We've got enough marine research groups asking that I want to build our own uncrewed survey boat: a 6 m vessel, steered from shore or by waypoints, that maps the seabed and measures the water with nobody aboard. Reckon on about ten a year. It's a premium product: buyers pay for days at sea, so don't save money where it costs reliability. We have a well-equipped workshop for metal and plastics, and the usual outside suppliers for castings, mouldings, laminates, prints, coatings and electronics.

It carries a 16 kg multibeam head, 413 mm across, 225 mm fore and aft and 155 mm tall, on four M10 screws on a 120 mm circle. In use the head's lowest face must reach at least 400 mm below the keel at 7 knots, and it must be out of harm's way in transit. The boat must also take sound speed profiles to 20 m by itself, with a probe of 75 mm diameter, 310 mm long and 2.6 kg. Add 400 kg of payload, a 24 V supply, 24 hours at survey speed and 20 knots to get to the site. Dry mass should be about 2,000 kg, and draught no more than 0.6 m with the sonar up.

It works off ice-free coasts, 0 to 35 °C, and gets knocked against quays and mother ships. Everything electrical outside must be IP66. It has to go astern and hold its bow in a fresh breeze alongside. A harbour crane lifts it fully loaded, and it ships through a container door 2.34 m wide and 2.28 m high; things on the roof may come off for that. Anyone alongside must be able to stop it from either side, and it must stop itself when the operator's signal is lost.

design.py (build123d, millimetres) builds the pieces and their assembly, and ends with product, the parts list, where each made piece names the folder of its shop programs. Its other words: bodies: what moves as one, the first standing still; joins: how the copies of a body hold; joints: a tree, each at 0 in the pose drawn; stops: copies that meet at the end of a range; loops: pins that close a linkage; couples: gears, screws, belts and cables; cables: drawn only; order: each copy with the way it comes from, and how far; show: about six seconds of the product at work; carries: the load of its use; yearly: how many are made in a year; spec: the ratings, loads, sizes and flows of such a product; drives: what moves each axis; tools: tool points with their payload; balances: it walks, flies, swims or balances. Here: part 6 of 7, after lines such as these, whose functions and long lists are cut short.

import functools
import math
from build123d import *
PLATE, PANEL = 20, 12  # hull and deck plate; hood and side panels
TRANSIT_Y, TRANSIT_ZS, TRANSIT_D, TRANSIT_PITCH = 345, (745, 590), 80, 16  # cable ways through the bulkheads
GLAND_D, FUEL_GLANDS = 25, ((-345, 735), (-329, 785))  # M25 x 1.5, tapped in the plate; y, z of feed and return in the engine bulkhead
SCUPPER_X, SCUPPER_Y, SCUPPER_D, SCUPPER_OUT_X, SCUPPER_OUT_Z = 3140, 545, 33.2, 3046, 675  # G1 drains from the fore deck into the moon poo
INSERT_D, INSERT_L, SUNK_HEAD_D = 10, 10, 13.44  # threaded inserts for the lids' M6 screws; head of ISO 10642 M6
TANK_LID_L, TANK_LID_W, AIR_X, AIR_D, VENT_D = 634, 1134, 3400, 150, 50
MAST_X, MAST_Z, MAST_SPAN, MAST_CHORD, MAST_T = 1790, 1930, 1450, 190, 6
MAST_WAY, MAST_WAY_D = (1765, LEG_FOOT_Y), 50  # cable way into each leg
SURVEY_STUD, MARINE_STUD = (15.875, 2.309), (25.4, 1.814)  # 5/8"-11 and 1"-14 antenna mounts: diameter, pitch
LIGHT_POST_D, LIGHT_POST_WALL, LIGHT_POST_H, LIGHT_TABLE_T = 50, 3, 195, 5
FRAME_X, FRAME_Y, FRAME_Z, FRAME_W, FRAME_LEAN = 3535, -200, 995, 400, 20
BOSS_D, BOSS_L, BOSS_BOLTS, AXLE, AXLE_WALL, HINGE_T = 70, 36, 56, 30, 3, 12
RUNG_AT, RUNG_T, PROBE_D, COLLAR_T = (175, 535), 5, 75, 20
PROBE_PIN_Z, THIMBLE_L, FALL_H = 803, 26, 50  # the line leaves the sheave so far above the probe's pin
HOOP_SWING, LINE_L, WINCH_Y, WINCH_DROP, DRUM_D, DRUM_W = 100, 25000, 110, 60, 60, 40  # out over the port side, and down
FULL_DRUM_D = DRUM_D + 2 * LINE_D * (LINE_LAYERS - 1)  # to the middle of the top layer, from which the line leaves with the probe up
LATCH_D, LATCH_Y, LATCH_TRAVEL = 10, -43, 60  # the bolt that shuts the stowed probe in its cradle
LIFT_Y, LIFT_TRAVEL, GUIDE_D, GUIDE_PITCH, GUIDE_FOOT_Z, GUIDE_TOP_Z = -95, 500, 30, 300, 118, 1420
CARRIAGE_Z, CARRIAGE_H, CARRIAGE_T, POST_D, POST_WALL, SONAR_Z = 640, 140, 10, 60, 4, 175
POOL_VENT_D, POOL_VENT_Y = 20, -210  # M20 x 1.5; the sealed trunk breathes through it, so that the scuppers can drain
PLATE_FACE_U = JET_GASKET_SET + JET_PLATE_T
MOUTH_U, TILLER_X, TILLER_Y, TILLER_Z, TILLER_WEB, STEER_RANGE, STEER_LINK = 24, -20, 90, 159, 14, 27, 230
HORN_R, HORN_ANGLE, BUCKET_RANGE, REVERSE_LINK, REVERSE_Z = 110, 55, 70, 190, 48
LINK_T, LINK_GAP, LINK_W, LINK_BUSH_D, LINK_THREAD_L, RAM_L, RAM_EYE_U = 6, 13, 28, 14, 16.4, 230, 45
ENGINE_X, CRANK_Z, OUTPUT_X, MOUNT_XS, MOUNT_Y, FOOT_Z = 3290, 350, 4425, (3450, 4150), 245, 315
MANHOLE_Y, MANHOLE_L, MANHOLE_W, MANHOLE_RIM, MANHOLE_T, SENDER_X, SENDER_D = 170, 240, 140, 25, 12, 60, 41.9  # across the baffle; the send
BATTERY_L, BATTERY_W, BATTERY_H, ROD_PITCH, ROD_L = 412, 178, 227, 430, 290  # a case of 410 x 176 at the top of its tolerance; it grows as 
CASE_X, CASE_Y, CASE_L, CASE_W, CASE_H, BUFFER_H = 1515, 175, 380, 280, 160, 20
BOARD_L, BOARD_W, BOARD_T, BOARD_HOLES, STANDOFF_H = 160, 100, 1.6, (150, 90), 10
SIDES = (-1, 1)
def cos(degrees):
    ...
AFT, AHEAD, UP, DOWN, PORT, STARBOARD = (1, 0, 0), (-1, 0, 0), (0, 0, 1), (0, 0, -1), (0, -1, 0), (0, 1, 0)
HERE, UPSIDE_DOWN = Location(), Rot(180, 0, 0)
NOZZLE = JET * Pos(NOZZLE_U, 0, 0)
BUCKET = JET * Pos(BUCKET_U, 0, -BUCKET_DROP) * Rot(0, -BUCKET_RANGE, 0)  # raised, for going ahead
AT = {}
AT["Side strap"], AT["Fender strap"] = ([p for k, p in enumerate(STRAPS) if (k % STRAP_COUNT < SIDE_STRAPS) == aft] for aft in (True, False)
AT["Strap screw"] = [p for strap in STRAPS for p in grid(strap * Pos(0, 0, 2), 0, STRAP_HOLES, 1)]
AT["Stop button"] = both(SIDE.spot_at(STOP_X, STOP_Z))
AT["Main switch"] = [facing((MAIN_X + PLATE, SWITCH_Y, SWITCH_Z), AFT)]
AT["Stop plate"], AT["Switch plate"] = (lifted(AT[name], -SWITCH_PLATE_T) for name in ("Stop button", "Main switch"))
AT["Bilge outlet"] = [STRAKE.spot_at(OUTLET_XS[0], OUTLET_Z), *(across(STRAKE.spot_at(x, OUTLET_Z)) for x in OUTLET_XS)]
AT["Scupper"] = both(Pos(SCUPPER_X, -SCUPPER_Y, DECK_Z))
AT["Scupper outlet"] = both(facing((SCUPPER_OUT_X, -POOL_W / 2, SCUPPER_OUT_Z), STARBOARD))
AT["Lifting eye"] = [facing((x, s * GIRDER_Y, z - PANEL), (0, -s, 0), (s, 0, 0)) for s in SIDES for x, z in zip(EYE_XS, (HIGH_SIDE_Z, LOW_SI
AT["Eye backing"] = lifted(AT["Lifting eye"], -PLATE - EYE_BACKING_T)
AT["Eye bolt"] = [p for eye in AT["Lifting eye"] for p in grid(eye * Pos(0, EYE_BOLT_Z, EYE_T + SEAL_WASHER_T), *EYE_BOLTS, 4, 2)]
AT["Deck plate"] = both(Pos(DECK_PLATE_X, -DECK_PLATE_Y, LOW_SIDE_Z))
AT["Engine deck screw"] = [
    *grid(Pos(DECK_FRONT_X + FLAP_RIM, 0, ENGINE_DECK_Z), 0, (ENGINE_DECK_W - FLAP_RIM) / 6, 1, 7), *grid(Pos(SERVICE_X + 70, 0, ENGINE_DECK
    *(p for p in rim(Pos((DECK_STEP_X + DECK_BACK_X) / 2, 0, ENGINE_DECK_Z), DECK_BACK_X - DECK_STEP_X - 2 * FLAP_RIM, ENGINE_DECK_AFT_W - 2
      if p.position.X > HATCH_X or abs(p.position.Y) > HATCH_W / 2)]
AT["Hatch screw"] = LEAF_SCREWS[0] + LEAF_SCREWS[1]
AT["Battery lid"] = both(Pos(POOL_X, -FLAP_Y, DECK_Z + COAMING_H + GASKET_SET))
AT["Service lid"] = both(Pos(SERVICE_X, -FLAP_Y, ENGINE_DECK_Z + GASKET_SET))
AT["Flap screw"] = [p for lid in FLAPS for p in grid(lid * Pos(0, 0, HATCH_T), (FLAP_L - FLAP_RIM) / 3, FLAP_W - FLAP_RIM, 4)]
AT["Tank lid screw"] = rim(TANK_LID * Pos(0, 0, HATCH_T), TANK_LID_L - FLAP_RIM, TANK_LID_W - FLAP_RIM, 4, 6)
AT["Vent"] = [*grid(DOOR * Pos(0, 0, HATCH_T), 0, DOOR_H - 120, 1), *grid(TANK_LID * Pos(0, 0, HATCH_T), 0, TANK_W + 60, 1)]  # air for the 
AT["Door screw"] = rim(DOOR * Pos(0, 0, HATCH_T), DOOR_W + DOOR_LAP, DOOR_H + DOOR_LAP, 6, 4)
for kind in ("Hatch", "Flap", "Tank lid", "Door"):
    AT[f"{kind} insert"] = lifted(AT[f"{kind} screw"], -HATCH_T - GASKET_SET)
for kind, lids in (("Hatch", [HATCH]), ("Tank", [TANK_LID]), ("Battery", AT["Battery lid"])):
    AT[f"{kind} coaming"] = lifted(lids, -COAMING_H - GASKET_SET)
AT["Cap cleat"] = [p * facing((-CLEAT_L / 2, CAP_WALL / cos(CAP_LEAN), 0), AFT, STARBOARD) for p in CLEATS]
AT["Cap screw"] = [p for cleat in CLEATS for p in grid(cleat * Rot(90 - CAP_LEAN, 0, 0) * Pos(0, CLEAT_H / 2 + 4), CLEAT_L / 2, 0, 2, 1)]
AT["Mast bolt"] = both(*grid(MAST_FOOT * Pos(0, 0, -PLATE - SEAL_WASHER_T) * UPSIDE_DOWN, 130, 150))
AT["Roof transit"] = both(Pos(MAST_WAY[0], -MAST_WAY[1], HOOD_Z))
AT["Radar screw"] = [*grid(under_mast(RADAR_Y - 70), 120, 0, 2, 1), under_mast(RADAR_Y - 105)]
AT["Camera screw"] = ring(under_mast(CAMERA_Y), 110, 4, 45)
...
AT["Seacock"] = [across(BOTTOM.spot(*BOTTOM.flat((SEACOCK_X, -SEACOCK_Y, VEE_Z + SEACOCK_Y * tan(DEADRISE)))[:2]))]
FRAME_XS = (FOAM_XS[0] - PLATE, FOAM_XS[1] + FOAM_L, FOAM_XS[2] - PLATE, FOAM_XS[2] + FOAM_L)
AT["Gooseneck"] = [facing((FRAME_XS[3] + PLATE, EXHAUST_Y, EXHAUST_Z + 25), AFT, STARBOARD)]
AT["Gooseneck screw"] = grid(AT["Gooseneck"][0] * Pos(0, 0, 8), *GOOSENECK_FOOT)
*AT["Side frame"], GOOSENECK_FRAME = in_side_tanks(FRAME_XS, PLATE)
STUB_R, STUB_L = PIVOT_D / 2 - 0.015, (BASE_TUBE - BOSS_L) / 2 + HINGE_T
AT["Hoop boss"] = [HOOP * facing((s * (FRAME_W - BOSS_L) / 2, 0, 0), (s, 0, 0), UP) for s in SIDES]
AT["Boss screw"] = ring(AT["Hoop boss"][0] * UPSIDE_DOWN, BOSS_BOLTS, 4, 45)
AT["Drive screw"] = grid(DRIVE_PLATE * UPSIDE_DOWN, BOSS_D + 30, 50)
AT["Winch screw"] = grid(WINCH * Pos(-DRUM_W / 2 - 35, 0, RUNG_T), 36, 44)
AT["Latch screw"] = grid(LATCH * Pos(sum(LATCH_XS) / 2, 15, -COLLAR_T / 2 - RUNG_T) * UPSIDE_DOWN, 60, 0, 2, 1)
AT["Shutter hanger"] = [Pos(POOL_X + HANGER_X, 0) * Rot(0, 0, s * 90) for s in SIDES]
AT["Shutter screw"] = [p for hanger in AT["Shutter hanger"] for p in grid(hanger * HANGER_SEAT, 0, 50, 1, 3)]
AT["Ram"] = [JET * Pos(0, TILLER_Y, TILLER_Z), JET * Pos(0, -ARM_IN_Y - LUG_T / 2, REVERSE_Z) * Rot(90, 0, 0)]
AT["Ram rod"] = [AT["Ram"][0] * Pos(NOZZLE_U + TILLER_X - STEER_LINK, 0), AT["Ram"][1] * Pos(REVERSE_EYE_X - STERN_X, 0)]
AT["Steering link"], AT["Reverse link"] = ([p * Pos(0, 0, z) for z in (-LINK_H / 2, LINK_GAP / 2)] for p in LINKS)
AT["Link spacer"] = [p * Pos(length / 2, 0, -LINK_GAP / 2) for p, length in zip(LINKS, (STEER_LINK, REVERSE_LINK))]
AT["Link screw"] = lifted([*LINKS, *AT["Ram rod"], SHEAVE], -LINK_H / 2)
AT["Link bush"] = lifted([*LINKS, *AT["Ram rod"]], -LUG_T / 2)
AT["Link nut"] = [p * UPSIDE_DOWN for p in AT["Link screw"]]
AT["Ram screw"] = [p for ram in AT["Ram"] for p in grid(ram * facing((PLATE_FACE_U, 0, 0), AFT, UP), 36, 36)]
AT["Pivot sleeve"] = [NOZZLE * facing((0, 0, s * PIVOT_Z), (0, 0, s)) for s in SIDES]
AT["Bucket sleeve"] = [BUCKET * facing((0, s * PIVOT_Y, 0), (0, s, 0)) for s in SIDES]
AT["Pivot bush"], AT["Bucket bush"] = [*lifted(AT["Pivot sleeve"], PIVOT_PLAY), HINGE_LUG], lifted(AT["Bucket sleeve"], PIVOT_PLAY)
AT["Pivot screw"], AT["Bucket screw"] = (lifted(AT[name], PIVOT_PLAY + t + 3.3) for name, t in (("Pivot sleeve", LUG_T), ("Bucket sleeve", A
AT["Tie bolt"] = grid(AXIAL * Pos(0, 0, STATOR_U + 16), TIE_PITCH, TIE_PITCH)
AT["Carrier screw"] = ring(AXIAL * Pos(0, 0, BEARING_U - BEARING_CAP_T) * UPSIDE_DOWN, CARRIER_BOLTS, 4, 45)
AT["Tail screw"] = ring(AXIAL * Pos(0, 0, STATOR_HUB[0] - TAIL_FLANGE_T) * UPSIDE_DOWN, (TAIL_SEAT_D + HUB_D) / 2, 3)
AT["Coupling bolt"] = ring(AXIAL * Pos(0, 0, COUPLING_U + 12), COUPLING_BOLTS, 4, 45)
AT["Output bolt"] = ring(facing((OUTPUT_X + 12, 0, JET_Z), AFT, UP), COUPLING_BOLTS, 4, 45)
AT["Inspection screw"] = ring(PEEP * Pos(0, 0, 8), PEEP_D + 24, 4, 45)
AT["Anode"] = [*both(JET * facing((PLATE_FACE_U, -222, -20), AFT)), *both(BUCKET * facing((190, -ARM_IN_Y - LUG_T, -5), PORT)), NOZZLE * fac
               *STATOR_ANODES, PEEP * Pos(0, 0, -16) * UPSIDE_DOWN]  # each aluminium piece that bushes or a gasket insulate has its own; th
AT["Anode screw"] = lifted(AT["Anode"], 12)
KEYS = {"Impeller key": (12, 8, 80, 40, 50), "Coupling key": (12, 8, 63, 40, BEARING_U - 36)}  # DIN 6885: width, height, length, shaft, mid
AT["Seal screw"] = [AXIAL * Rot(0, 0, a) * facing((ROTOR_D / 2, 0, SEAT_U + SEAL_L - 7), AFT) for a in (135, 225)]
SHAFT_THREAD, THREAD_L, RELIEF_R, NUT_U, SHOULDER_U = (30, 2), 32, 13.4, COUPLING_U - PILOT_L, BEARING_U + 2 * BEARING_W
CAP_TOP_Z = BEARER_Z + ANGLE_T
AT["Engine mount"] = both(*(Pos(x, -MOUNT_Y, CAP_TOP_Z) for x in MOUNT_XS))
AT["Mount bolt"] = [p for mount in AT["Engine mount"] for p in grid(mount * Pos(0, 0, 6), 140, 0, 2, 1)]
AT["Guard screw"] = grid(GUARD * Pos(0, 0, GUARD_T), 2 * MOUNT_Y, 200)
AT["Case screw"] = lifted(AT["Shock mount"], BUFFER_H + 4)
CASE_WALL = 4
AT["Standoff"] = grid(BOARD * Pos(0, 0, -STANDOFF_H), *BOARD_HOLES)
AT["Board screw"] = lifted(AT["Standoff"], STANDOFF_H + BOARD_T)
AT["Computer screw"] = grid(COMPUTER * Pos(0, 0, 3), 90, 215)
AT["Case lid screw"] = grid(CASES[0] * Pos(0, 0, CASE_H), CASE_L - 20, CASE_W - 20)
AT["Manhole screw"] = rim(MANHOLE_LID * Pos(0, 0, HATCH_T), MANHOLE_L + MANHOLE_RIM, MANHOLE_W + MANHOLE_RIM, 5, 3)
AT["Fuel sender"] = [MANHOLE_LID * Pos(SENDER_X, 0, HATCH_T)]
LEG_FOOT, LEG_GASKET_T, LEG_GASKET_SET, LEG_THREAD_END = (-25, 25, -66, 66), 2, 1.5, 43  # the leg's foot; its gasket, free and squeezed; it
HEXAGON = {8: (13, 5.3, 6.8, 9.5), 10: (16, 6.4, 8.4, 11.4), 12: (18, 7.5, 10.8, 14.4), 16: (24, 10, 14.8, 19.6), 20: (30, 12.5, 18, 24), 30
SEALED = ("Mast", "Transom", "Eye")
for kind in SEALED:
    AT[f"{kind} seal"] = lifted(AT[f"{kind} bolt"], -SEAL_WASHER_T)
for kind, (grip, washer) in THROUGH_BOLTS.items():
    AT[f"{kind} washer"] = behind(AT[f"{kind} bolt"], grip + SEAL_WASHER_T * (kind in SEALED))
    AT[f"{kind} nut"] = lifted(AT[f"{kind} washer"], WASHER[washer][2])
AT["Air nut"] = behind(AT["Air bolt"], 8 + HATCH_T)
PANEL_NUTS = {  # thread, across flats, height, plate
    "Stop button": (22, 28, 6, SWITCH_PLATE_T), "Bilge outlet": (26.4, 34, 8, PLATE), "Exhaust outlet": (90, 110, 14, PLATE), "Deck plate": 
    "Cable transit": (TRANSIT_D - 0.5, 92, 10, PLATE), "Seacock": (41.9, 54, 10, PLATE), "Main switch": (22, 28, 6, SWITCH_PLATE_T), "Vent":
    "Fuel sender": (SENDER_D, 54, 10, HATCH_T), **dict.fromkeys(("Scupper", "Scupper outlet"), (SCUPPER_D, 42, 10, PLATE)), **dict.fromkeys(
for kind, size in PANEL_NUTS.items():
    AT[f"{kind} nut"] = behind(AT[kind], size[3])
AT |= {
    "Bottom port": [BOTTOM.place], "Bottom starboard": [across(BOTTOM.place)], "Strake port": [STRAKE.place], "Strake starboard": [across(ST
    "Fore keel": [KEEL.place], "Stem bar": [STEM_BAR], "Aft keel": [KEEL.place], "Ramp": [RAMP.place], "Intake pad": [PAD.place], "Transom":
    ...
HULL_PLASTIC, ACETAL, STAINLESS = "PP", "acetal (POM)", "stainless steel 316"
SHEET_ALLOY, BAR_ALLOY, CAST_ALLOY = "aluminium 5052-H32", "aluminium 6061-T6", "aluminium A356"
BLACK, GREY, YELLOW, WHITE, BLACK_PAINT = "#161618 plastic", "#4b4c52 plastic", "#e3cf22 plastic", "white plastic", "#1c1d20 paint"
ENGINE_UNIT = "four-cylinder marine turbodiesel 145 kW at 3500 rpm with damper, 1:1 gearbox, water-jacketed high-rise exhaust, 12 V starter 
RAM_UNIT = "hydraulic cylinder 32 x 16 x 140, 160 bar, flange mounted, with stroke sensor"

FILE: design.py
ACTUATOR_UNIT = "electric linear actuator 24 V 8 A, 2000 N, 20 mm/s, stroke 500, IP69K, self-locking, with feedback and end switches"
THRUSTER_UNIT = "bow thruster gear leg 1:1 with 135 mm propeller"
RADAR_UNIT = "dome radar 24 V 20 W with scanner motor, 24 to 48 rpm"
CAMERA_UNIT = "thermal camera 24 V 15 W with pan and tilt servo motors"
LIGHT_UNIT = "navigation lights with four look-out cameras 24 V 15 W"
PROBE_UNIT = "sound speed and CTD probe with its own cells"
TILT_UNIT = "tilt drive, worm gear motor 24 V 60 W, 120 Nm, 10 deg/s, self-locking, IP68, with encoder, three-axis CAN driver and terminal box"
WINCH_UNIT = "line winch with 25 m of 2 mm line and worm gear motor 24 V 60 W, 100 N at 0.3 m/s on the first layer, self-locking, IP68, with encoder and torque limit"
LATCH_UNIT = "locking bolt with linear actuator 24 V 10 W, 50 N, 30 mm/s, stroke 60, self-locking, IP68, with end switches"
SEA_VALVE_UNIT = "seacock ball valve G1 1/4 with lever and 32 mm hose tail"
THRUST_BEARING = "angular contact bearing 7309 BE-2RZP, 45 x 100 x 25, for mounting in pairs"
FACE_SEAL = "mechanical face seal EN 12756 size 55, silicon carbide faces, A4, 10 bar, 20 m/s"
MARINE_BUSH = "marine composite bush"  # it swells by 0.1% in water
PITCH = {3: 0.5, 4: 0.7, 5: 0.8, 6: 1, 8: 1.25, 10: 1.5, 16: 2, POOL_VENT_D: 1.5, GLAND_D: 1.5}


def made(material, finish):
    return {"material": material, "finish": finish}


def standard(name):
    return {"bought": name, "material": STAINLESS, "finish": "stainless steel"}


def bought(name, material, finish, grams, *threads):
    return {"bought": name, "material": material, "finish": finish, "grams": grams} | ({"threads": list(threads)} if threads else {})


def male(d, pitch, start, end):
    return {"male": True, "d": d, "pitch": pitch, "from": [0, 0, start], "to": [0, 0, end]}


def female(d, pitch, start, end):
    return male(d, pitch, start, end) | {"male": False}

def tapped(screw, unit, d, depth, start):
    """The threads of a bought unit that those screws go into."""
    ends = [[list((AT[unit][0].inverse() * p * Pos(0, 0, -z)).position) for z in (start, depth)] for p in AT[screw][:4]]
    return [{"male": False, "d": d, "pitch": PITCH[d], "from": a, "to": b} for a, b in ends]


def panel_nut(kind, pitch, material="PA6", finish="grey plastic"):
    d, flats, high, _ = PANEL_NUTS[kind]
    grams = (cos(30) * flats**2 - math.pi / 4 * d**2) * high * (1.14 if material == "PA6" else 8) / 1000
    return bought(f"back nut of the {kind.lower()}", material, finish, round(grams), female(d, pitch, 0, high))


HAND_SCREW = bought("hatch screw M6 x 20 with folding ring, A4", STAINLESS, "stainless steel", 15, male(6, 1, 0, -20))
INSERT = bought("threaded insert M6 in M10 x 10, A4", STAINLESS, "stainless steel", 4, male(INSERT_D, 1.5, 0, -INSERT_L), female(6, 1, 0, -INSERT_L))
PIECES = {
    "Bottom port": made(HULL_PLASTIC, BLACK),
    "Bottom starboard": made(HULL_PLASTIC, BLACK),
    "Strake port": made(HULL_PLASTIC, BLACK),
    "Strake starboard": made(HULL_PLASTIC, BLACK),
    "Fore keel": made(HULL_PLASTIC, BLACK),
    "Stem bar": made(HULL_PLASTIC, BLACK),
    "Aft keel": made(HULL_PLASTIC, BLACK),
    "Side frame": made(HULL_PLASTIC, BLACK),
    "Gooseneck frame": made(HULL_PLASTIC, BLACK),
    "Stringer": made(HULL_PLASTIC, BLACK),
    "Chock": made(HULL_PLASTIC, BLACK),
    "Battery bar": made(HULL_PLASTIC, BLACK),
    "Ramp": made(HULL_PLASTIC, BLACK),
    "Intake pad": made(HULL_PLASTIC, BLACK),
    "Transom": made(HULL_PLASTIC, BLACK),
    "Collision bulkhead": made(HULL_PLASTIC, BLACK),
    "Main bulkhead": made(HULL_PLASTIC, BLACK),
    "Switch plate": made(HULL_PLASTIC, BLACK),
    "Engine bulkhead": made(HULL_PLASTIC, BLACK),
    "Side bulkhead": made(HULL_PLASTIC, BLACK),
    "Girder port": made(HULL_PLASTIC, BLACK),
    "Girder starboard": made(HULL_PLASTIC, BLACK),
    "Bearer": made(HULL_PLASTIC, BLACK),
    "Trunk side": made(HULL_PLASTIC, BLACK),
    "Trunk end": made(HULL_PLASTIC, BLACK),
    "Pool ledge": made(HULL_PLASTIC, BLACK),
    "Tunnel": made(HULL_PLASTIC, BLACK),
    "Foredeck": made(HULL_PLASTIC, BLACK),
    "Dry sole": made(HULL_PLASTIC, BLACK),
    "Tank sole": made(HULL_PLASTIC, BLACK),
    "Shelf port": made(HULL_PLASTIC, BLACK),
    "Shelf starboard": made(HULL_PLASTIC, BLACK),
    "Wing port": made(HULL_PLASTIC, BLACK),
    "Wing starboard": made(HULL_PLASTIC, BLACK),
    "Hood top": made(HULL_PLASTIC, BLACK),
    "Cap cleat": made(HULL_PLASTIC, BLACK),
    "Knee": made(HULL_PLASTIC, BLACK),
    "Gusset": made(HULL_PLASTIC, BLACK),
    "Stern pipe": made(HULL_PLASTIC, BLACK),
    "Stern cone": made(HULL_PLASTIC, BLACK),
    "Deck": made(HULL_PLASTIC, GREY),
    "Engine deck": made(HULL_PLASTIC, GREY),
    "Battery coaming": made(HULL_PLASTIC, GREY),
    "Tank coaming": made(HULL_PLASTIC, GREY),
    "Hatch coaming": made(HULL_PLASTIC, GREY),
    "High top": made(HULL_PLASTIC, GREY),
    "Step top": made(HULL_PLASTIC, GREY),
    "Low top": made(HULL_PLASTIC, GREY),
    "Platform": made(HULL_PLASTIC, GREY),
    "Hood front": made(HULL_PLASTIC, YELLOW),
    "Cheek": made(HULL_PLASTIC, YELLOW),
    "Hood side port": made(HULL_PLASTIC, YELLOW),
    "Hood side starboard": made(HULL_PLASTIC, YELLOW),
    "Stop plate": made(HULL_PLASTIC, YELLOW),
    "High side port": made(HULL_PLASTIC, YELLOW),
    "High side starboard": made(HULL_PLASTIC, YELLOW),
    "Low side": made(HULL_PLASTIC, YELLOW),
    "Foam core": made("foam", "white plastic"),
    "Cap": made("ASA", "#26272a plastic"),
    "Hatch": made(SHEET_ALLOY, "#d4d6da paint"),
    "Fore hatch": made(SHEET_ALLOY, "#d4d6da paint"),
    "Battery lid": made(SHEET_ALLOY, "#4b4c52 paint"),
    "Service lid": made(SHEET_ALLOY, "#4b4c52 paint"),
    "Tank lid": made(SHEET_ALLOY, "#4b4c52 paint"),
    "Door": made(SHEET_ALLOY, BLACK_PAINT),
    "Mast wing": made(SHEET_ALLOY, BLACK_PAINT),
    "Mast foot": made(SHEET_ALLOY, BLACK_PAINT),
    "Light table": made(SHEET_ALLOY, BLACK_PAINT),
    "Rail post": made(SHEET_ALLOY, BLACK_PAINT),
    "Cover port": made(SHEET_ALLOY, BLACK_PAINT),
    "Cover starboard": made(SHEET_ALLOY, BLACK_PAINT),
    "Cover end": made(SHEET_ALLOY, BLACK_PAINT),
    "Jet plate": made(SHEET_ALLOY, BLACK_PAINT),
    "Guard": made(SHEET_ALLOY, "aluminium"),
    "Tank shell": made(SHEET_ALLOY, "aluminium"),
    "Tank top": made(SHEET_ALLOY, "aluminium"),
    "Tank end": made(SHEET_ALLOY, "aluminium"),
    "Tank baffle": made(SHEET_ALLOY, "aluminium"),
    "Manhole frame": made(SHEET_ALLOY, "aluminium"),
    "Manhole lid": made(SHEET_ALLOY, "aluminium"),
    "Pool lid": made(SHEET_ALLOY, "aluminium"),
    "Hatch gasket": made("foam", "black rubber"),
    "Engine deck gasket": made("foam", "black rubber"),
    "Tank pad": made("foam", "black rubber"),
    "Door gasket": made("foam", "black rubber"),
    "Flap gasket": made("foam", "black rubber"),
    "Tank lid gasket": made("foam", "black rubber"),
    "Pool gasket": made("foam", "black rubber"),
    "Jet gasket": made("rubber NBR", "black rubber"),
    "Intake gasket": made("rubber NBR", "black rubber"),
    "Manhole gasket": made("rubber NBR", "black rubber"),
    "Mast leg": made(BAR_ALLOY, BLACK_PAINT),
    "Light post": made(BAR_ALLOY, BLACK_PAINT),
    "Rail": made(BAR_ALLOY, BLACK_PAINT),
    "Rail base": made(BAR_ALLOY, BLACK_PAINT),
    "GNSS post": made(BAR_ALLOY, BLACK_PAINT),
    "Weather post": made(BAR_ALLOY, BLACK_PAINT),
    "Pump housing": made(BAR_ALLOY, BLACK_PAINT),
    "Bearing carrier": made(BAR_ALLOY, BLACK_PAINT),
    "Bearing cap": made(BAR_ALLOY, BLACK_PAINT),
    "Inspection lid": made(BAR_ALLOY, BLACK_PAINT),
    "Bearer cap port": made(BAR_ALLOY, "aluminium"),
    "Bearer cap starboard": made(BAR_ALLOY, "aluminium"),
    "Eye backing": made(BAR_ALLOY, "aluminium"),
    "Tank neck": made(BAR_ALLOY, "aluminium"),
    "Fuel pickup": made(BAR_ALLOY, "aluminium"),
    "Fuel return": made(BAR_ALLOY, "aluminium"),
    "Base tube": made(STAINLESS, BLACK_PAINT),
    "Base end": made(STAINLESS, BLACK_PAINT),
    "Base leg": made(STAINLESS, BLACK_PAINT),
    "Frame shoe": made(STAINLESS, BLACK_PAINT),
    "Hoop boss": made(STAINLESS, BLACK_PAINT),
    "Axle": made(STAINLESS, BLACK_PAINT),
    "Hinge lug": made(STAINLESS, BLACK_PAINT),
    "Drive plate": made(STAINLESS, BLACK_PAINT),
    "Probe rest": made(STAINLESS, BLACK_PAINT),
    "Hoop": made(STAINLESS, "stainless steel"),
    "Brace": made(STAINLESS, "stainless steel"),
    "Rung": made(STAINLESS, "stainless steel"),
    "Winch rung": made(STAINLESS, "stainless steel"),
    "Sheave cheek": made(STAINLESS, "stainless steel"),
    "Guide": made(STAINLESS, "stainless steel"),
    "Guide bracket": made(STAINLESS, "stainless steel"),
    "Guide tie": made(STAINLESS, "stainless steel"),
    "Carriage floor": made(STAINLESS, "stainless steel"),
    "Carriage top": made(STAINLESS, "stainless steel"),
    "Sonar post": made(STAINLESS, "stainless steel"),
    "Sonar flange": made(STAINLESS, "stainless steel"),
    "Shutter hanger": made(STAINLESS, "stainless steel"),
    "Pool shutter": made(STAINLESS, "stainless steel"),
    "Pin lug": made(STAINLESS, "stainless steel"),
    "Crosshead": made(STAINLESS, "stainless steel"),
    "Grate": made(STAINLESS, "stainless steel"),
    "Shaft": made(STAINLESS, "stainless steel"),
    "Drive flange": made(STAINLESS, "stainless steel"),
    "Impeller": made(STAINLESS, "stainless steel"),
    "Wear ring": made(STAINLESS, "stainless steel"),
    "Pivot sleeve": made(STAINLESS, "stainless steel"),
    "Bucket sleeve": made(STAINLESS, "stainless steel"),
    "Steering link": made(STAINLESS, "stainless steel"),
    "Reverse link": made(STAINLESS, "stainless steel"),
    "Link spacer": made(STAINLESS, "stainless steel"),
    "Tank strap": made(STAINLESS, "stainless steel"),
    "Lifting eye": made(STAINLESS, "stainless steel"),
    "Probe collar": made(ACETAL, BLACK),
    "Probe cradle": made(ACETAL, BLACK),
    "Sheave": made(ACETAL, WHITE),
    "Guide stop": made(ACETAL, BLACK),
    "Tail bearing": made(ACETAL, "white plastic"),
    "Intake": made(CAST_ALLOY, "dark grey paint"),
    "Stator": made(CAST_ALLOY, "dark grey paint"),
    "Nozzle": made(CAST_ALLOY, "dark grey paint"),
    "Bucket": made(CAST_ALLOY, "dark grey paint"),
    "Drive board": made("FR4", "green"),
    "Fender": bought("round rubber fender 50 x 25, 5.6 m", "rubber EPDM", "black rubber", 9500),
    "Fender strap": bought("pipe saddle 50 mm, black", STAINLESS, BLACK_PAINT, 110),
    "Side strap": bought("pipe saddle 50 mm with a round lug, black", STAINLESS, BLACK_PAINT, 150),
    "Stop button": bought("emergency stop button 22 mm, 40 mm head, 2 NC, IP69K", "PA6", "#8c1712 plastic", 70, male(22, 1, -1, -13)),
    "Main switch": bought("key switch 22 mm, 24 V, IP69K", "PA6", BLACK, 60, male(22, 1, -1, -13)),
    "Bilge outlet": bought("skin fitting G3/4 for 19 mm hose", STAINLESS, "stainless steel", 150, male(26.4, 1.814, -5, -55)),
    "Scupper": bought("deck drain G1 for 25 mm hose", "PA6", BLACK, 40, male(SCUPPER_D, 2.309, -5, -55)),
    "Scupper outlet": bought("skin fitting G1 for 25 mm hose, with check flap", "PA6", BLACK, 45, male(SCUPPER_D, 2.309, -5, -55)),
    "Exhaust outlet": bought("transom exhaust outlet 90 mm with check flap", STAINLESS, "stainless steel", 1500, male(90, 2, -5, -50)),
    "Deck plate": bought("screw-in inspection deck plate 80 mm", "PA6", "grey plastic", 330, male(80, 2, -4, -32)),
    "Fuel filler": bought("weld-on diesel filler 50 mm with vented flush cap", BAR_ALLOY, "aluminium", 110),
    "Cable transit": bought("bulkhead cable transit 80 mm, potted after wiring", "PA6", BLACK, 120, male(TRANSIT_D - 0.5, 2, -5, -38)),
    "Roof transit": bought("cable transit 50 mm, potted after wiring", "PA6", BLACK, 30, male(MAST_WAY_D, 1.5, -5, -36)),
    "Deck transit": bought("cable transit 50 mm, potted after wiring", "PA6", BLACK, 30, male(MAST_WAY_D, 1.5, -5, -36)),
    "Vent": bought("screw-in vent 50 mm with spray trap", "PA6", BLACK, 60, male(VENT_D, 1.5, -2, -24)),
    "Trunk gland": bought("cable gland M25 x 1.5, long thread, with sealing ring, IP68", "PA6", BLACK, 20, male(GLAND_D, 1.5, 0, -15)),
    "Pool vent": bought("float vent valve M20 x 1.5 with sealing ring, which passes air and shuts against water", "PA6", BLACK, 60, male(POOL_VENT_D, 1.5, 0, -12)),
    "Fuel gland": bought("hose gland M25 x 1.5, long thread, with sealing ring, fuel resistant", "PA6", BLACK, 20, male(GLAND_D, 1.5, 0, -15)),
    "Seacock": bought("through-hull fitting G1 1/4, dezincification resistant", "brass", "brass", 480, male(41.9, 2.309, -5, -60)),
    "Sea valve": bought(SEA_VALVE_UNIT, "brass", "brass", 860, female(41.9, 2.309, 0, 22)),
    "Sea lever": bought(SEA_VALVE_UNIT, STAINLESS, "red plastic", 90),
    "Anode": bought("zinc disc anode 54 mm", "zinc", "zinc", 220),
    "Air intake": bought("air intake 150 mm with water trap and fusible-link fire damper", "ASA", BLACK, 1250),
    "GNSS antenna": bought("GNSS survey antenna 5 V, 5/8-11 mount", "ASA", WHITE, 450, female(*SURVEY_STUD, 0, 20)),
    "Weather sensor": bought("ultrasonic weather sensor 24 V 1 W, 1-14 mount", "ASA", BLACK, 300, female(*MARINE_STUD, 0, 20)),
    "Aerial": bought("mobile network and AIS aerial", "ASA", WHITE, 250, female(10, 1.5, 0, 24)),
    "Horn": bought("signal horn 24 V 40 W", "ASA", WHITE, 500, *tapped("Horn screw", "Horn", 6, 20, MAST_T)),
    "Light head": bought(LIGHT_UNIT, "aluminium", BLACK_PAINT, 1700, *tapped("Light head screw", "Light head", 6, 20, LIGHT_TABLE_T)),
    "Light lens": bought(LIGHT_UNIT, "PC", "#b9bcc0 plastic", 60),
    "Radar base": bought(RADAR_UNIT, "ASA", WHITE, 2200, *tapped("Radar screw", "Radar base", 6, 20, MAST_T)),
    "Radar dome": bought(RADAR_UNIT, "ASA", WHITE, 400),
    "Radar scanner": bought(RADAR_UNIT, "aluminium", "aluminium", 600),
    "Camera base": bought(CAMERA_UNIT, "aluminium", "white paint", 1400, *tapped("Camera screw", "Camera base", 6, 20, MAST_T)),
    "Camera yoke": bought(CAMERA_UNIT, "aluminium", "white paint", 700),
    "Camera eye": bought(CAMERA_UNIT, "aluminium", "#34363a paint", 600),
    "Radio": bought("marine broadband radio 24 V 60 W", "ASA", WHITE, 11000),
    "Satellite terminal": bought("satellite terminal 24 V 30 W", "ASA", "dark grey plastic", 3500),
    "Probe body": bought(PROBE_UNIT, ACETAL, "#3a3f46 plastic", 2600),
    "Probe thimble": bought(PROBE_UNIT, STAINLESS, "stainless steel", 20),
    "Probe cage": bought("guarded dock of the probe, with inductive charger 24 V 10 W and RS-485 data link", STAINLESS, "stainless steel", 1500),
    "Tilt drive": bought(TILT_UNIT, "aluminium", BLACK_PAINT, 3600, *tapped("Drive screw", "Tilt drive", 8, HINGE_T + 16, HINGE_T)),
    "Tilt output": bought(TILT_UNIT, STAINLESS, BLACK_PAINT, 750, *tapped("Boss screw", "Tilt output", 6, BOSS_L + STUB_L - 2, BOSS_L)),
    "Winch": bought(WINCH_UNIT, "aluminium", BLACK_PAINT, 1700, *tapped("Winch screw", "Winch", 6, RUNG_T + 15, RUNG_T)),
    "Winch drum": bought(WINCH_UNIT, ACETAL, BLACK, 300),
    "Winch line": bought(WINCH_UNIT, "HDPE", "white fabric", 55),
    "Probe latch": bought(LATCH_UNIT, "aluminium", BLACK_PAINT, 260, *tapped("Latch screw", "Probe latch", 6, RUNG_T + 14, RUNG_T)),
    "Latch bolt": bought(LATCH_UNIT, STAINLESS, "stainless steel", 75),
    "Actuator": bought(ACTUATOR_UNIT, "aluminium", "aluminium", 5200),
    "Actuator rod": bought(ACTUATOR_UNIT, STAINLESS, "stainless steel", 1800),
    "Sonar": bought("multibeam sonar head 24 V 60 W with inertial unit", "aluminium", BLACK_PAINT, 16000, *tapped("Sonar screw", "Sonar", 10, 32, CARRIAGE_T)),
    "Cable reel": bought("enclosed spring cable reel with slip ring, 30 N, 1 m of 9 mm cable", "PA6", BLACK, 2600),
    "Guide bush": bought(f"flanged {MARINE_BUSH} 30 x 34 x 16", "phenolic laminate", "grey plastic", 6),
    "Pivot bush": bought(f"flanged {MARINE_BUSH} 25 x 28 x 13.5", "phenolic laminate", "grey plastic", 3),
    "Bucket bush": bought(f"flanged {MARINE_BUSH} 25 x 28 x 21.5", "phenolic laminate", "grey plastic", 4),
    "Link bush": bought(f"{MARINE_BUSH} 12 x 14 x 12", "phenolic laminate", "grey plastic", 1),
    "Leg grommet": bought("push-in cable grommet for a 25 mm hole", "rubber EPDM", "black rubber", 2),
    "Wing grommet": bought("push-in cable grommet for an 18 mm hole", "rubber EPDM", "black rubber", 1),
    "Lid grommet": bought("split sealing grommet with wiper lip, for 9 mm cable and a 25 mm hole in 10 mm plate", "rubber EPDM", "black rubber", 6),
    "Actuator grommet": bought("push-in pipe grommet 46 mm for a 56 mm hole", "rubber EPDM", "black rubber", 16),
    "Guide seal": bought("V-ring for a 30 mm shaft, nbr", "rubber NBR", "black rubber", 5),
    "Neck grommet": bought("push-in pipe grommet 50 mm for a 60 mm hole, nbr", "rubber NBR", "black rubber", 20),
    "Rail plug": bought("end plug for tube 32 x 2", "rubber EPDM", "black rubber", 6),
    "Bearing inner": bought(THRUST_BEARING, "steel", "steel", 370),
    "Bearing outer": bought(THRUST_BEARING, "steel", "steel", 480),
    "Seal seat": bought(FACE_SEAL, STAINLESS, "stainless steel", 110),
    "Seal rotor": bought(FACE_SEAL, STAINLESS, "stainless steel", 330, *tapped("Seal screw", "Seal rotor", 6, 8, 0)),
    "Seal screw": standard("ISO4026 M6x8"),
    "Oil seal": bought("rotary shaft seal 55 x 72 x 8, type A, nbr", "rubber NBR", "black rubber", 27),
    "Lid seal": {"bought": "ORING 75x3"},
    "Carrier seal": {"bought": "ORING 85x3"},
    "Impeller key": bought("parallel key DIN 6885 A 12 x 8 x 80, A4", STAINLESS, "stainless steel", 59),
    "Coupling key": bought("parallel key DIN 6885 A 12 x 8 x 63, A4", STAINLESS, "stainless steel", 46),
    "Impeller nut": bought("locking nut DIN 985 M30 x 2, A4", STAINLESS, "stainless steel", 230, female(*SHAFT_THREAD, 0, HEXAGON[30][2])),
    "Flange nut": bought("locking nut DIN 985 M30 x 2, A4", STAINLESS, "stainless steel", 230, female(*SHAFT_THREAD, 0, HEXAGON[30][2])),
    "Link nut": standard("ISO7040 M10"),
    "Engine washer": standard("ISO7089 M16"),
    "Engine nut": standard("ISO7040 M16"),
    "Pin nut": standard("ISO7040 M12"),
    "Ram": bought(RAM_UNIT, STAINLESS, "stainless steel", 1700, *tapped("Ram screw", "Ram", 6, 30, PLATE_FACE_U)),
    "Ram rod": bought(RAM_UNIT, STAINLESS, "chrome", 380),
    "Link screw": bought("shoulder screw ISO 7379 12 x 25, M10, A4", STAINLESS, "stainless steel", 48, male(10, 1.5, 0, -LINK_THREAD_L)),
    "Engine": bought(ENGINE_UNIT, "cast iron", "#a9adb2 paint", 379000),
    "Exhaust riser": bought(ENGINE_UNIT, STAINLESS, "stainless steel", 6000),
    "Engine output": bought(ENGINE_UNIT, "steel", "steel", 2600, *tapped("Output bolt", "Engine output", 10, 28, 12)),
    "Coupling": bought("cardan shaft 600 Nm with two plunging constant-velocity joints, 220 long, balanced", "steel", "blackened steel", 8500, *tapped("Coupling bolt", "Coupling", 10, 28, 12)),
    "Engine mount": bought("flexible engine mount 150 kg, M16 stud with jacking nut", "steel", "zinc steel", 1430, male(16, 2, FOOT_Z - CAP_TOP_Z + 45, FOOT_Z - CAP_TOP_Z)),
    "Battery": bought("AGM battery 12 V 120 Ah with folding handles", "PP", "dark grey plastic", 36000),
    "Battery rod": bought("threaded rod DIN 976 M8 x 290, A4", STAINLESS, "stainless steel", 92, male(8, 1.25, 2 - PLATE, ROD_L - PLATE + 2)),
    "Battery nut": bought("wing nut DIN 315 M8, A4", STAINLESS, "stainless steel", 17, female(8, 1.25, 0, 10)),
    "Service fuse": bought("battery pole clamp with 200 A fuse and cover", "brass", "red plastic", 180),
    "Backup fuse": bought("battery pole clamp with 40 A fuse and cover", "brass", "red plastic", 180),
    "Starter fuse": bought("battery pole clamp with 300 A and 30 A fuses and cover", "brass", "red plastic", 200),
    "Starter isolator": bought("battery isolator switch 12 V 350 A, 1200 A cranking, surface mounted, with covered studs", "PC", "red plastic", 430),
    "Isolator screw": standard("ISO4762 M6x20"),
    "Fuel valve": bought("fuel shut-off solenoid valve 24 V 8 W, closed at rest, for 12 mm tube", STAINLESS, "stainless steel", 380),
    "Fuel sender": bought("fuel level sender G1 1/4 x 410, reed chain 10 to 180 ohm, with nbr sealing ring", STAINLESS, "stainless steel", 420, male(SENDER_D, 2.309, -1, -20)),
    "Fuel separator": bought("diesel filter and water separator 220 l/h, 30 micron, with metal bowl, drain cock and stand", "aluminium", "white paint", 2100),
    "Switchboard": bought("DC switchboard 24 V 250 A with latching battery relay, fuses, 12 V charger, drive contactor, reversing relays and four bilge alarm terminals", "aluminium", "grey paint", 6500),
    "Backup charger": bought("DC-DC battery charger 24 V to 24 V, 30 A, fanless, blocking reverse current", "aluminium", "blue paint", 2200),
    "Hydraulic pack": bought("hydraulic power pack 24 V 800 W, 120 bar, 3 l/min, with motor contactor, pressure sensor, 0.75 l accumulator, and two closed-centre proportional valves with lock valves, one reduced to 60 bar", "aluminium", "blue paint", 16500),
    "Waterlock": bought("exhaust waterlock 90 mm", "HDPE", BLACK, 4200),
    "Gooseneck": bought("exhaust gooseneck 90 mm", "HDPE", BLACK, 2000),
    "Strainer": bought("seawater strainer 32 mm", "PP", "grey plastic", 1500),
    "Extinguisher": bought("automatic engine room extinguisher 3 kg with pressure switch, 1 NC", "steel", "red paint", 5500),
    "Bilge pump": bought("self-priming bilge pump 24 V 60 W with check valve and terminals for a level switch", "ABS", "red plastic", 900),
    "Strum box": bought("strum box for 19 mm hose with electronic bilge level switch 24 V 10 A", "ABS", WHITE, 160),
    "Mast junction": bought("connector box 24 V 10 W with fuses, Ethernet switch and eight switched outputs of 5 A", "aluminium", "grey paint", 1800),
    "Receiver box": bought("dual GNSS receiver, AIS transponder and mobile modem 24 V 20 W, with Ethernet", "aluminium", "grey paint", 1300),
    "Stop receiver": bought("radio stop receiver 24 V 3 W with aerial, watchdog and two force-guided contacts", "PC", "yellow plastic", 500),
    "Blower": bought("engine room blower 150 mm, 24 V 90 W", "ABS", WHITE, 1300),
    "Control case": bought("die-cast case 380 x 280 x 156 with glands, IP67", "aluminium", "grey paint", 5200, *tapped("Case lid screw", "Control case", 5, 24, CASE_WALL), *tapped("Standoff", "Control case", 3, 8, 0), *tapped("Computer screw", "Control case", 4, 11, 3)),
    "Case lid": bought("die-cast case lid 380 x 280 with gasket", "aluminium", "grey paint", 1150),
    "Vehicle computer": bought("fanless vehicle computer 24 V 35 W with CAN and Ethernet", "aluminium", BLACK_PAINT, 2200),
    "Payload case": bought("survey computer 24 V 120 W in sealed case", "aluminium", "grey paint", 15000),
    "Standoff": bought("hexagon standoff M3 x 10, male and female", "brass", "brass", 2, male(3, 0.5, 0, -6), female(3, 0.5, STANDOFF_H, STANDOFF_H - 7)),

    "Shock mount": bought("rubber buffer 30 x 20, M8 stud and tapped hole", "steel", "black rubber", 45, male(8, 1.25, 0, -18), female(8, 1.25, BUFFER_H, BUFFER_H - 11)),
    "Thruster motor": bought("bow thruster motor 24 V 2.2 kW with saddle and reversing contactor", "steel", BLACK_PAINT, 12000),
    "Thruster leg": bought(THRUSTER_UNIT, "brass", "brass", 1600, *tapped("Thruster screw", "Thruster leg", 8, LEG_THREAD_END, 25 + LEG_GASKET_SET)),
    "Thruster gasket": bought("gasket for the bow thruster's gear leg, 2 mm, nbr", "rubber NBR", "black rubber", 15),
    "Propeller": bought(THRUSTER_UNIT, "PA6-GF30", BLACK, 200),
    "Strap screw": standard("ISO7380 M6x14"),
    "Tail screw": standard("ISO7380 M5x16"),
    "Hatch screw": HAND_SCREW,
    "Cap screw": standard("ISO7380 M6x20"),
    "Door screw": HAND_SCREW,
    "Flap screw": standard("ISO7380 M6x20"),
    "Tank lid screw": standard("ISO7380 M6x20"),
    "Hatch insert": INSERT,
    "Flap insert": INSERT,
    "Tank lid insert": INSERT,
    "Door insert": INSERT,
    "Bracket insert": bought("threaded insert M10 in M16 x 18, A4", STAINLESS, "stainless steel", 15, male(BRACKET_INSERT_D, 2, 0, -BRACKET_INSERT_L), female(10, 1.5, 0, -BRACKET_INSERT_L)),
    "Engine deck screw": standard("ISO10642 M6x35"),
    "Shutter screw": standard("ISO10642 M6x16"),
    "Lid edge screw": standard("ISO10642 M6x25"),
    "Cover screw": standard("ISO7380 M6x12"),
    "Guard screw": standard("ISO7380 M6x12"),
    "Radar screw": standard("ISO4762 M6x16"),
    "Camera screw": standard("ISO4762 M6x16"),
    "Horn screw": standard("ISO4762 M6x16"),
    "Light head screw": standard("ISO4762 M6x16"),
    "Ram screw": standard("ISO4762 M6x25"),
    "Collar screw": standard("ISO4762 M6x30"),
    "Collar washer": standard("ISO7089 M6"),
    "Pinch screw": standard("ISO4762 M6x45"),
    "Boss screw": standard("ISO4762 M6x45"),
    "Winch screw": standard("ISO4762 M6x16"),
    "Manhole screw": standard("ISO4762 M6x16"),
    "Strum screw": standard("ISO4762 M6x16"),
    "Latch screw": standard("ISO4762 M6x16"),
    "Radio screw": standard("ISO4762 M8x25"),
    "Terminal screw": standard("ISO4762 M8x25"),
    "Air bolt": standard("ISO4762 M8x25"),
    "Unit screw": standard("ISO4762 M8x25"),
    "Blower screw": standard("ISO4762 M8x25"),
    "Frame screw": standard("ISO4762 M8x25"),
    "Drive screw": standard("ISO4762 M8x25"),
    "Gooseneck screw": standard("ISO4762 M8x25"),
    "Reel screw": standard("ISO4762 M8x16"),
    "Lid screw": standard("ISO4762 M8x30"),
    "Tank screw": standard("ISO4762 M8x20"),
    "Inspection screw": standard("ISO4762 M8x20"),
    "Anode screw": standard("ISO4762 M8x20"),
    "Case screw": standard("ISO4762 M8x12"),
    "Carrier screw": standard("ISO4762 M10x140"),
    "Post screw": standard("ISO4762 M10x20"),
    "Pivot screw": standard("ISO4762 M10x45"),
    "Bucket screw": standard("ISO4762 M10x80"),
    "Sonar screw": standard("ISO4762 M10x30"),
    "Guide top screw": standard("ISO4762 M10x30"),
    "Intake bolt": standard("ISO7380 M10x45"),
    "Tie bolt": standard("ISO4762 M10x140"),
    "Case lid screw": standard("ISO4762 M5x16"),
    "Computer screw": standard("ISO4762 M4x10"),
    "Board screw": standard("ISO4762 M3x6"),
    "Mast bolt": standard("ISO4017 M10x50"),
    "Bracket bolt": standard("ISO4017 M10x30"),
    "Transom bolt": standard("ISO4017 M10x50"),
    "Cap bolt": standard("ISO4017 M10x50"),
    "Mount bolt": standard("ISO4017 M10x35"),
    "Eye bolt": standard("ISO4017 M10x50"),
    "Coupling bolt": standard("ISO4017 M10x25"),
    "Output bolt": standard("ISO4017 M10x25"),
    "Guide foot screw": standard("ISO4017 M10x25"),
    "Rail bolt": standard("ISO4017 M8x40"),
    "Thruster screw": standard("ISO4017 M8x40"),
    "Pin bolt": standard("ISO4017 M12x65"),
    "Mast washer": standard("ISO7089 M10"),
    "Bracket washer": standard("ISO7089 M10"),
    "Transom washer": standard("ISO7089 M10"),
    "Mount washer": standard("ISO7089 M10"),
    "Cap washer": bought("large washer ISO7093 M10, 30 x 2.5, A4", STAINLESS, "stainless steel", 12),
    "Mast seal": bought("sealing washer 10.2 x 30, A4 with bonded EPDM face", STAINLESS, "stainless steel", 11),
    "Transom seal": bought("sealing washer 10.2 x 30, A4 with bonded EPDM face", STAINLESS, "stainless steel", 11),
    "Eye seal": bought("sealing washer 10.2 x 30, A4 with bonded EPDM face", STAINLESS, "stainless steel", 11),
    "Mast nut": standard("ISO7040 M10"),
    "Transom nut": standard("ISO7040 M10"),
    "Cap nut": standard("ISO7040 M10"),
    "Mount nut": standard("ISO7040 M10"),
    "Rail washer": bought("large washer ISO7093 M8, 24 x 2, A4", STAINLESS, "stainless steel", 6),
    "Rail nut": standard("ISO7040 M8"),
    "Air nut": standard("ISO7040 M8"),
    "Stop button nut": panel_nut("Stop button", 1),
    "Bilge outlet nut": panel_nut("Bilge outlet", 1.814, STAINLESS, "stainless steel"),
    "Fuel sender nut": panel_nut("Fuel sender", 2.309, STAINLESS, "stainless steel"),
    "Scupper nut": panel_nut("Scupper", 2.309),
    "Scupper outlet nut": panel_nut("Scupper outlet", 2.309),
    "Exhaust outlet nut": panel_nut("Exhaust outlet", 2, STAINLESS, "stainless steel"),
    "Deck plate nut": panel_nut("Deck plate", 2),
    "Main switch nut": panel_nut("Main switch", 1),
    "Deck transit nut": panel_nut("Deck transit", 1.5),
    "Cable transit nut": panel_nut("Cable transit", 2),
    "Seacock nut": panel_nut("Seacock", 2.309, "brass", "brass"),
    "Roof transit nut": panel_nut("Roof transit", 1.5),
    "Vent nut": panel_nut("Vent", 1.5),
}
for name, entry in PIECES.items():
    if "bought" not in entry:
        entry["folder"] = name.lower().replace(" ", "_")
PIECES["Stop plate"]["folder"] = PIECES["Switch plate"]["folder"]


def copies(*names):
    """Copies by name: "Knee" gives all knees, "Knee-2" one."""
    return [copy for name in names for copy in ([f"{name}-{k + 1}" for k in range(len(AT[name]))] if name in AT else [name])]


def place_of(copy):
    name, number = copy.rsplit("-", 1)
    return AT[name][int(number) - 1]


def xyz(vector):
    return [round(v, 3) + 0 for v in Vector(vector)]


def where(copy, x=0, y=0, z=0):
    return (place_of(copy) * Pos(x, y, z)).position


def axis_of(copy):
    return where(copy, z=1) - where(copy)


def handed(name, side):
    """The port or starboard copy of a piece that the boat has in pairs."""
    hand = f"{name} {('port', 'starboard')[side]}"
    return f"{hand}-1" if hand in AT else f"{name}-{min(side + 1, len(AT[name]))}"


# Extrusion welds of the hull, the same on both sides. Every two plates that meet are welded; the short seams aren't listed
HULL_WELDS = {
    "Bottom": ["Fore keel", "Aft keel", "Ramp", "Intake pad", "Transom", "Collision bulkhead", "Main bulkhead", "Engine bulkhead", "Girder", "Bearer", "Trunk side", "Tunnel", "Strake"],
    "Strake": ["Fore keel", "Transom", "Collision bulkhead", "Main bulkhead", "Foredeck", "Dry sole", "Hood side", "Wing", "High side", "Low side"],
    "Girder": ["Main bulkhead", "Engine bulkhead", "Transom", "Tank sole", "Shelf", "Deck", "High top", "Step top", "Low top"],
    "Stringer": ["Girder", "Strake"], "Cheek": ["Strake", "Hood front", "Hood side", "Hood top"], "Wing": ["Hood side", "High side", "High top"], "Hood side": ["Hood top"],
    "Side bulkhead": ["Girder", "Stringer", "Strake", "High side", "High top"], "Stop plate": ["Hood side"],
    "High side": ["High top", "Step top", "Low top", "Low side"], "Low side": ["Low top", "Transom"], "Trunk side": ["Trunk end-1", "Trunk end-2", "Deck", "Tank sole"],
    "Engine bulkhead": ["Shelf", "Bearer"], "Main bulkhead": ["Wing", "High top"], "Low top": ["Transom", "Step top"], "High top": ["Step top"],
    "Knee": ["Transom", "Platform"], "Stern pipe": ["Transom", "Stern cone", "Gusset"], "Gusset": ["Transom"], "Rail post": ["Rail", "Rail base"], "Mast leg": ["Mast foot", "Mast wing"]}
WELDS = {
    "Hood top": ["Hood front", "Main bulkhead", "Cap cleat"], "Deck": ["Main bulkhead", "Engine bulkhead", "Transom", "Trunk end", "Tank coaming", "Battery coaming"], "Transom": ["Platform"],
    "Engine deck": ["Hatch coaming"], "Switch plate": ["Main bulkhead"], "Pool ledge-1": ["Trunk end-1", "Trunk side"], "Pool ledge-2": ["Trunk end-2", "Trunk side"],
    "Bottom port": ["Trunk end"], "Bottom starboard": ["Trunk end"], "Ramp": ["Intake pad"], "Stem bar": ["Fore keel"],
    "Collision bulkhead": ["Dry sole", "Foredeck"], "Main bulkhead": ["Dry sole", "Tank sole"], "Fore keel": ["Trunk end-1"], "Aft keel": ["Trunk end-2"],
    "Tank sole": ["Engine bulkhead", "Trunk end", *(f"Chock-{k}" for k in (1, 2, 3, 4, 11, 12))], "Dry sole": [f"Chock-{k}" for k in (5, 6, 7, 8)], "Shelf port": ["Chock-9", "Chock-10"],
    **{frame: [handed(name, k // len(FRAME_XS)) for name in ("Girder", "Bottom", "Strake", "Stringer")] for k, frame in enumerate(copies("Side frame", "Gooseneck frame"))},
    # TIG welds
    "Light post": ["Mast wing", "Light table"], "Tank shell": ["Tank end", "Tank baffle", "Tank top"], "Tank top": ["Tank end", "Tank neck", "Fuel pickup", "Fuel return", "Manhole frame"], "Tank neck": ["Fuel filler"],
    "Cover port": ["Cover starboard", "Cover end"], "Cover starboard": ["Cover end"], "Sonar post": ["Sonar flange", "Carriage floor", "Carriage top"], "Carriage floor": ["Pin lug-1", "Pin lug-2"], "Crosshead": ["Pin lug-3", "Pin lug-4"],
    "Guide tie": ["Guide"], "Sonar flange": ["Shutter hanger"], "Link spacer-1": ["Steering link"], "Link spacer-2": ["Reverse link"],
    "Base end-1": ["Base tube", "Base leg-1", "Base leg-2", "Drive plate"], "Base end-2": ["Base tube", "Base leg-3", "Base leg-4", "Hinge lug"],
    "Frame shoe-1": ["Base leg-1", "Base leg-2"], "Frame shoe-2": ["Base leg-3", "Base leg-4"], "Hoop": ["Hoop boss", "Brace", "Rung", "Winch rung", "Sheave cheek"], "Axle": ["Hoop boss", "Probe rest"]}
JOINS = [[a if a[-1].isdigit() else handed(a, side), b if b[-1].isdigit() else handed(b, side), "weld"] for a, others in HULL_WELDS.items() for b in others for side in (0, 1)]
JOINS += [[a, b, "weld"] for name, others in WELDS.items() for a in copies(name) for b in copies(*others)]
# Grommets and plugs are pushed in, and grip by their rubber.
JOINS += [[a, b, "press"] for a, b in (
    ("Tail bearing-1", "Stator-1"), *((ring, "Shaft-1") for ring in copies("Bearing inner")), ("Seal seat-1", "Bearing carrier-1"), ("Oil seal-1", "Bearing cap-1"),
    *zip(copies("Pivot bush", "Bucket bush"), ["Nozzle-1"] * 2 + ["Hinge lug-1"] + ["Bucket-1"] * 2), *zip(copies("Guide bush"), ["Carriage floor-1"] * 2 + ["Carriage top-1"] * 2),
    *zip(copies("Link bush"), copies("Nozzle", "Bucket", "Ram rod")), *((plug, "Rail-1") for plug in copies("Rail plug")), ("Neck grommet-1", "Tank lid-1"),
    *((bush, "Mast wing-1") for bush in copies("Wing grommet")), *((bush, "Pool lid-1") for bush in copies("Lid grommet", "Actuator grommet")), *zip(copies("Guide seal"), copies("Guide")),
    *zip(copies("Leg grommet"), ["Mast leg-1"] * 2 + ["Mast leg-2"] * 2))]
JOINS += [["Wear ring-1", "Pump housing-1", "glue"], *([pad, strap, "glue"] for pad, strap in zip(copies("Tank pad"), copies("Tank strap"))), ["Probe collar-1", "Probe cage-1", "clamp"]]
JOINS += [[f"{name} fuse-1", f"Battery-{k}", "clamp"] for name, k in (("Service", 1), ("Backup", 3), ("Starter", 5))]
JOINS += [["Fuel valve-1", "Fuel pickup-1", "crimp"]]  # a compression fitting, whose nut draws a ferrule into the tube
# Screws without a locking nut are set in thread locker. Skin fittings, lifting eyes and their backings, the mast's feet, what stands on roof and deck, and their screws are bedded in butyl

BODIES = {
    "hull": copies("Fore keel"),
    "impeller": copies("Shaft", "Impeller", *KEYS, "Impeller nut", "Flange nut", "Bearing inner", "Seal rotor", "Seal screw", "Drive flange", "Coupling", "Coupling bolt", "Output bolt", "Engine output"),
    "nozzle": copies("Nozzle", "Pivot bush-1", "Pivot bush-2", "Link bush-1", "Anode-5", "Anode screw-5"), "steering rod": ["Ram rod-1", "Link bush-3"],
    "steering link": copies("Steering link", "Link spacer-1", "Link screw-1", "Link screw-3", "Link nut-1", "Link nut-3"),
    "bucket": copies("Bucket", "Bucket bush", "Link bush-2", "Anode-3", "Anode-4", "Anode screw-3", "Anode screw-4"), "reverse rod": ["Ram rod-2", "Link bush-4"],
    "reverse link": copies("Reverse link", "Link spacer-2", "Link screw-2", "Link screw-4", "Link nut-2", "Link nut-4"),
    "hoop": copies("Hoop", "Hoop boss", "Axle", "Tilt output", "Boss screw", "Brace", "Rung", "Winch rung", "Probe rest", "Probe cage", "Probe collar", "Probe cradle", "Collar washer", "Collar screw",
                   "Pinch screw", "Winch", "Winch screw", "Probe latch", "Latch screw", "Sheave cheek", "Link screw-5", "Link nut-5"),
    "drum": copies("Winch drum", "Winch line"), "latch bolt": copies("Latch bolt"), "sea lever": copies("Sea lever"), "sheave": copies("Sheave"), "thimble": copies("Probe thimble"), "probe": copies("Probe body"),
    "carriage": copies("Carriage floor", "Carriage top", "Guide bush", "Sonar post", "Sonar flange", "Sonar", "Sonar screw", "Pin lug-1", "Pin lug-2", "Actuator rod", "Pin bolt-1", "Pin nut-1",
                       "Shutter hanger", "Pool shutter", "Shutter screw"),
    "propeller": copies("Propeller"), "scanner": copies("Radar scanner"), "camera yoke": copies("Camera yoke"), "camera eye": copies("Camera eye")}


def joint(name, kind, on, moves, copy, axis, span=None):
    return {"name": name, "type": kind, "on": on, "moves": moves, "at": xyz(where(copy)), "axis": xyz(axis)} | ({"range": list(span)} if span else {})


def ram_travel(lever, pin, ram, length, turns):
    """How far a ram's rod moves while its lever turns through those angles."""
    def eye(turn):
        p = (lever * turn * lever.inverse() * place_of(pin)).position - where(ram)
        return p.X - math.sqrt(length**2 - p.cross(axis_of(ram)).dot(Vector(AFT)) ** 2)
    low, high = sorted(eye(turn) - eye(HERE) for turn in turns)
    return round(low - 0.5), round(high + 0.5)


SWUNG_OUT = {"latch": LATCH_TRAVEL, "hoop": HOOP_SWING}
JOINTS = [
    joint("bucket", "hinge", "hull", "bucket", "Bucket-1", STARBOARD, (0, BUCKET_RANGE)),
    joint("reverse link", "hinge", "bucket", "reverse link", "Link screw-2", STARBOARD),
    joint("reverse ram", "slide", "hull", "reverse rod", "Ram rod-2", AFT, ram_travel(BUCKET, "Link screw-2", "Ram-2", REVERSE_LINK, (HERE, Rot(0, BUCKET_RANGE, 0)))),
    joint("nozzle", "hinge", "hull", "nozzle", "Nozzle-1", UP, (-STEER_RANGE, STEER_RANGE)),
    joint("steering link", "hinge", "nozzle", "steering link", "Link screw-1", UP),
    joint("steering ram", "slide", "hull", "steering rod", "Ram rod-1", AFT, ram_travel(NOZZLE, "Link screw-1", "Ram-1", STEER_LINK, [Rot(0, 0, s * STEER_RANGE) for s in SIDES])),
    joint("impeller", "hinge", "hull", "impeller", "Shaft-1", AHEAD),
    joint("lift", "slide", "hull", "carriage", "Carriage floor-1", UP, (-LIFT_TRAVEL, 0)),
    joint("hoop", "hinge", "hull", "hoop", "Hoop-1", AFT, (0, HOOP_SWING)) | {"after": {"latch": LATCH_TRAVEL}},
    joint("latch", "slide", "hoop", "latch bolt", "Latch bolt-1", AFT, (0, LATCH_TRAVEL)),
    joint("winch", "hinge", "hoop", "drum", "Winch drum-1", AHEAD) | {"after": SWUNG_OUT},
    joint("sheave", "hinge", "hoop", "sheave", "Sheave-1", AFT),
    {"name": "line", "type": "cord", "on": "hoop", "moves": "thimble", "at": xyz(where("Probe thimble-1", z=FALL_H)), "axis": xyz(DOWN), "range": [0, LINE_L], "after": SWUNG_OUT},
    joint("probe", "hinge", "thimble", "probe", "Probe thimble-1", AFT, (0, FRAME_LEAN)) | {"slack": True, "after": SWUNG_OUT},
    joint("thruster", "hinge", "hull", "propeller", "Propeller-1", STARBOARD),
    joint("seacock", "hinge", "hull", "sea lever", "Sea lever-1", where("Sea lever-1", 1) - where("Sea lever-1"), (0, 90)) | {"holds_by": ["Sea valve-1", "Sea lever-1"]},
    joint("radar", "hinge", "hull", "scanner", "Radar scanner-1", UP),
    joint("pan", "hinge", "hull", "camera yoke", "Camera yoke-1", UP),
    joint("tilt", "hinge", "camera yoke", "camera eye", "Camera eye-1", STARBOARD, (-90, 90))]
LOOPS = [{"between": [f"{kind} link", f"{kind} rod"], "at": xyz(where(pin)), "axis": xyz(axis_of(pin))} for kind, pin in (("steering", "Link screw-3"), ("reverse", "Link screw-4"))]
COUPLES = [{"follows": "line", "drive": "winch", "ratio": round(math.pi * FULL_DRUM_D / 360, 4), "drum": "Winch drum-1"}]
STOPS_AT = [{"joint": "lift", "at": -LIFT_TRAVEL, "between": ["Guide bush-1", "Guide stop-1"]}, {"joint": "lift", "at": 0, "between": ["Pool shutter-1", "Pool ledge-1"]},
            {"joint": "hoop", "at": 0, "between": ["Brace-1", "Base end-1"]}]


def drive(name, fixed, moving, rated, peak, speed, brake=False):
    return {"joint": name, "by": [fixed, moving], "rated": rated, "peak": peak, "speed": speed, "brake": brake}


# At 60 bar the steering ram pulls 3.6 kN and pushes 4.8 kN, on a lever of 66 mm or more; the full jet asks 210 Nm of the nozzle hard over.
# At 120 bar the reverse ram pulls 7.2 kN and pushes 9.6 kN, on 90 mm or more; the full jet lifts the lowered bucket with 640 Nm, against that push. Lock valves hold both.
# The board runs the pump only from 100 up to 120 bar, and while the bucket moves. The accumulator steers in between, and no oil goes over the relief valve:
# course-keeping takes 0.2 l/min, so the motor runs for 7% of the time.
DRIVES = [
    drive("bucket", "Ram-2", "Ram rod-2", 650, 870, 32, True), drive("nozzle", "Ram-1", "Ram rod-1", 230, 290, 25, True),
    drive("hoop", "Tilt drive-1", "Tilt output-1", 120, 180, 10, True), drive("winch", "Winch-1", "Winch drum-1", 3, 4.5, 570, True), drive("latch", "Probe latch-1", "Latch bolt-1", 50, 50, 30, True),
    drive("impeller", "Engine-1", "Engine output-1", 395, 450, 3500 * 6), drive("lift", "Actuator-1", "Actuator rod-1", 2000, 2000, 20, True),
    drive("thruster", "Thruster leg-1", "Propeller-1", 7, 10, 3000 * 6), drive("radar", "Radar base-1", "Radar scanner-1", 0.3, 0.6, 48 * 6),
    drive("pan", "Camera base-1", "Camera yoke-1", 1, 2, 60), drive("tilt", "Camera yoke-1", "Camera eye-1", 1, 2, 60)]


def put(way, travel, *names):
    """A step for each copy."""
    return [{"put": [copy], "from": xyz(way), "travel": travel} for copy in copies(*names)]


def together(way, travel, *names):
    return [{"put": copies(*names), "from": xyz(way), "travel": travel}]


def fit(travel, *names):
    """Each copy comes down its own axis; those of one name that come the same way share a step."""
    steps = {}
    for copy in copies(*names):
        way = xyz(axis_of(copy) * math.copysign(1, travel))
        steps.setdefault((copy.rsplit("-", 1)[0], *way), {"put": [], "from": way, "travel": abs(travel)})["put"].append(copy)
    return list(steps.values())


def tucked(travel, reach, *names):
    """Each copy is brought in from its own side of the boat, and then down its axis."""
    return [{"put": [copy], "path": [xyz(axis_of(copy) * travel), [0, math.copysign(reach, where(copy).Y), 0]]} for copy in copies(*names)]


def sideways(travel, *names):
    return [step for name in names for side, way in enumerate((PORT, STARBOARD)) for step in put(way, travel, handed(name, side))]


def first(*names):
    return [{"put": copies(*names)}]


def group(name, *steps):
    return [{"group": name, "steps": sum(steps, [])}]


def aside(name, way, travel, *steps):
    """Built up apart, and then brought in as one."""
    return group(name, *steps) + put(way, travel, f"@{name}")


def bolted(kind, numbers=None, travel=30):
    pick = lambda name: [f"{kind} {name}-{k}" for k in numbers] if numbers else [f"{kind} {name}"]
    return fit(20, *(pick("seal") if kind in SEALED else [])) + fit(55, *pick("bolt")) + fit(travel, *pick("washer"), *pick("nut"))


def fitting(*names, travel=110):
    return [step for copy in copies(*names) for step in fit(travel, copy) + fit(min(travel, 85), copy.replace("-", " nut-"))]


def through_door(*names):
    """Each copy is carried in at the dry room's door, outboard, and down."""
    return [{"put": [copy], "path": [[0, 0, 430], [0, -where(copy).Y / 2, 0], [700, 0, 0]]} for copy in copies(*names)]


def numbered(name, numbers):
    return [f"{name}-{k}" for k in numbers]


def welded_link(name, number, way):
    axis = axis_of(f"{name}-1")
    return aside(name.lower(), way, 60, first(f"{name}-1"), put(axis, 20, f"Link spacer-{number}", f"{name}-2"))


HOOP_UP, HOOP_FACE = axis_of("Hoop-1"), where("Hoop-1", y=-1) - where("Hoop-1")
FLOOR_SCREWS, ROOF_SCREWS = copies("Unit screw")[:-12], copies("Unit screw")[-12:]
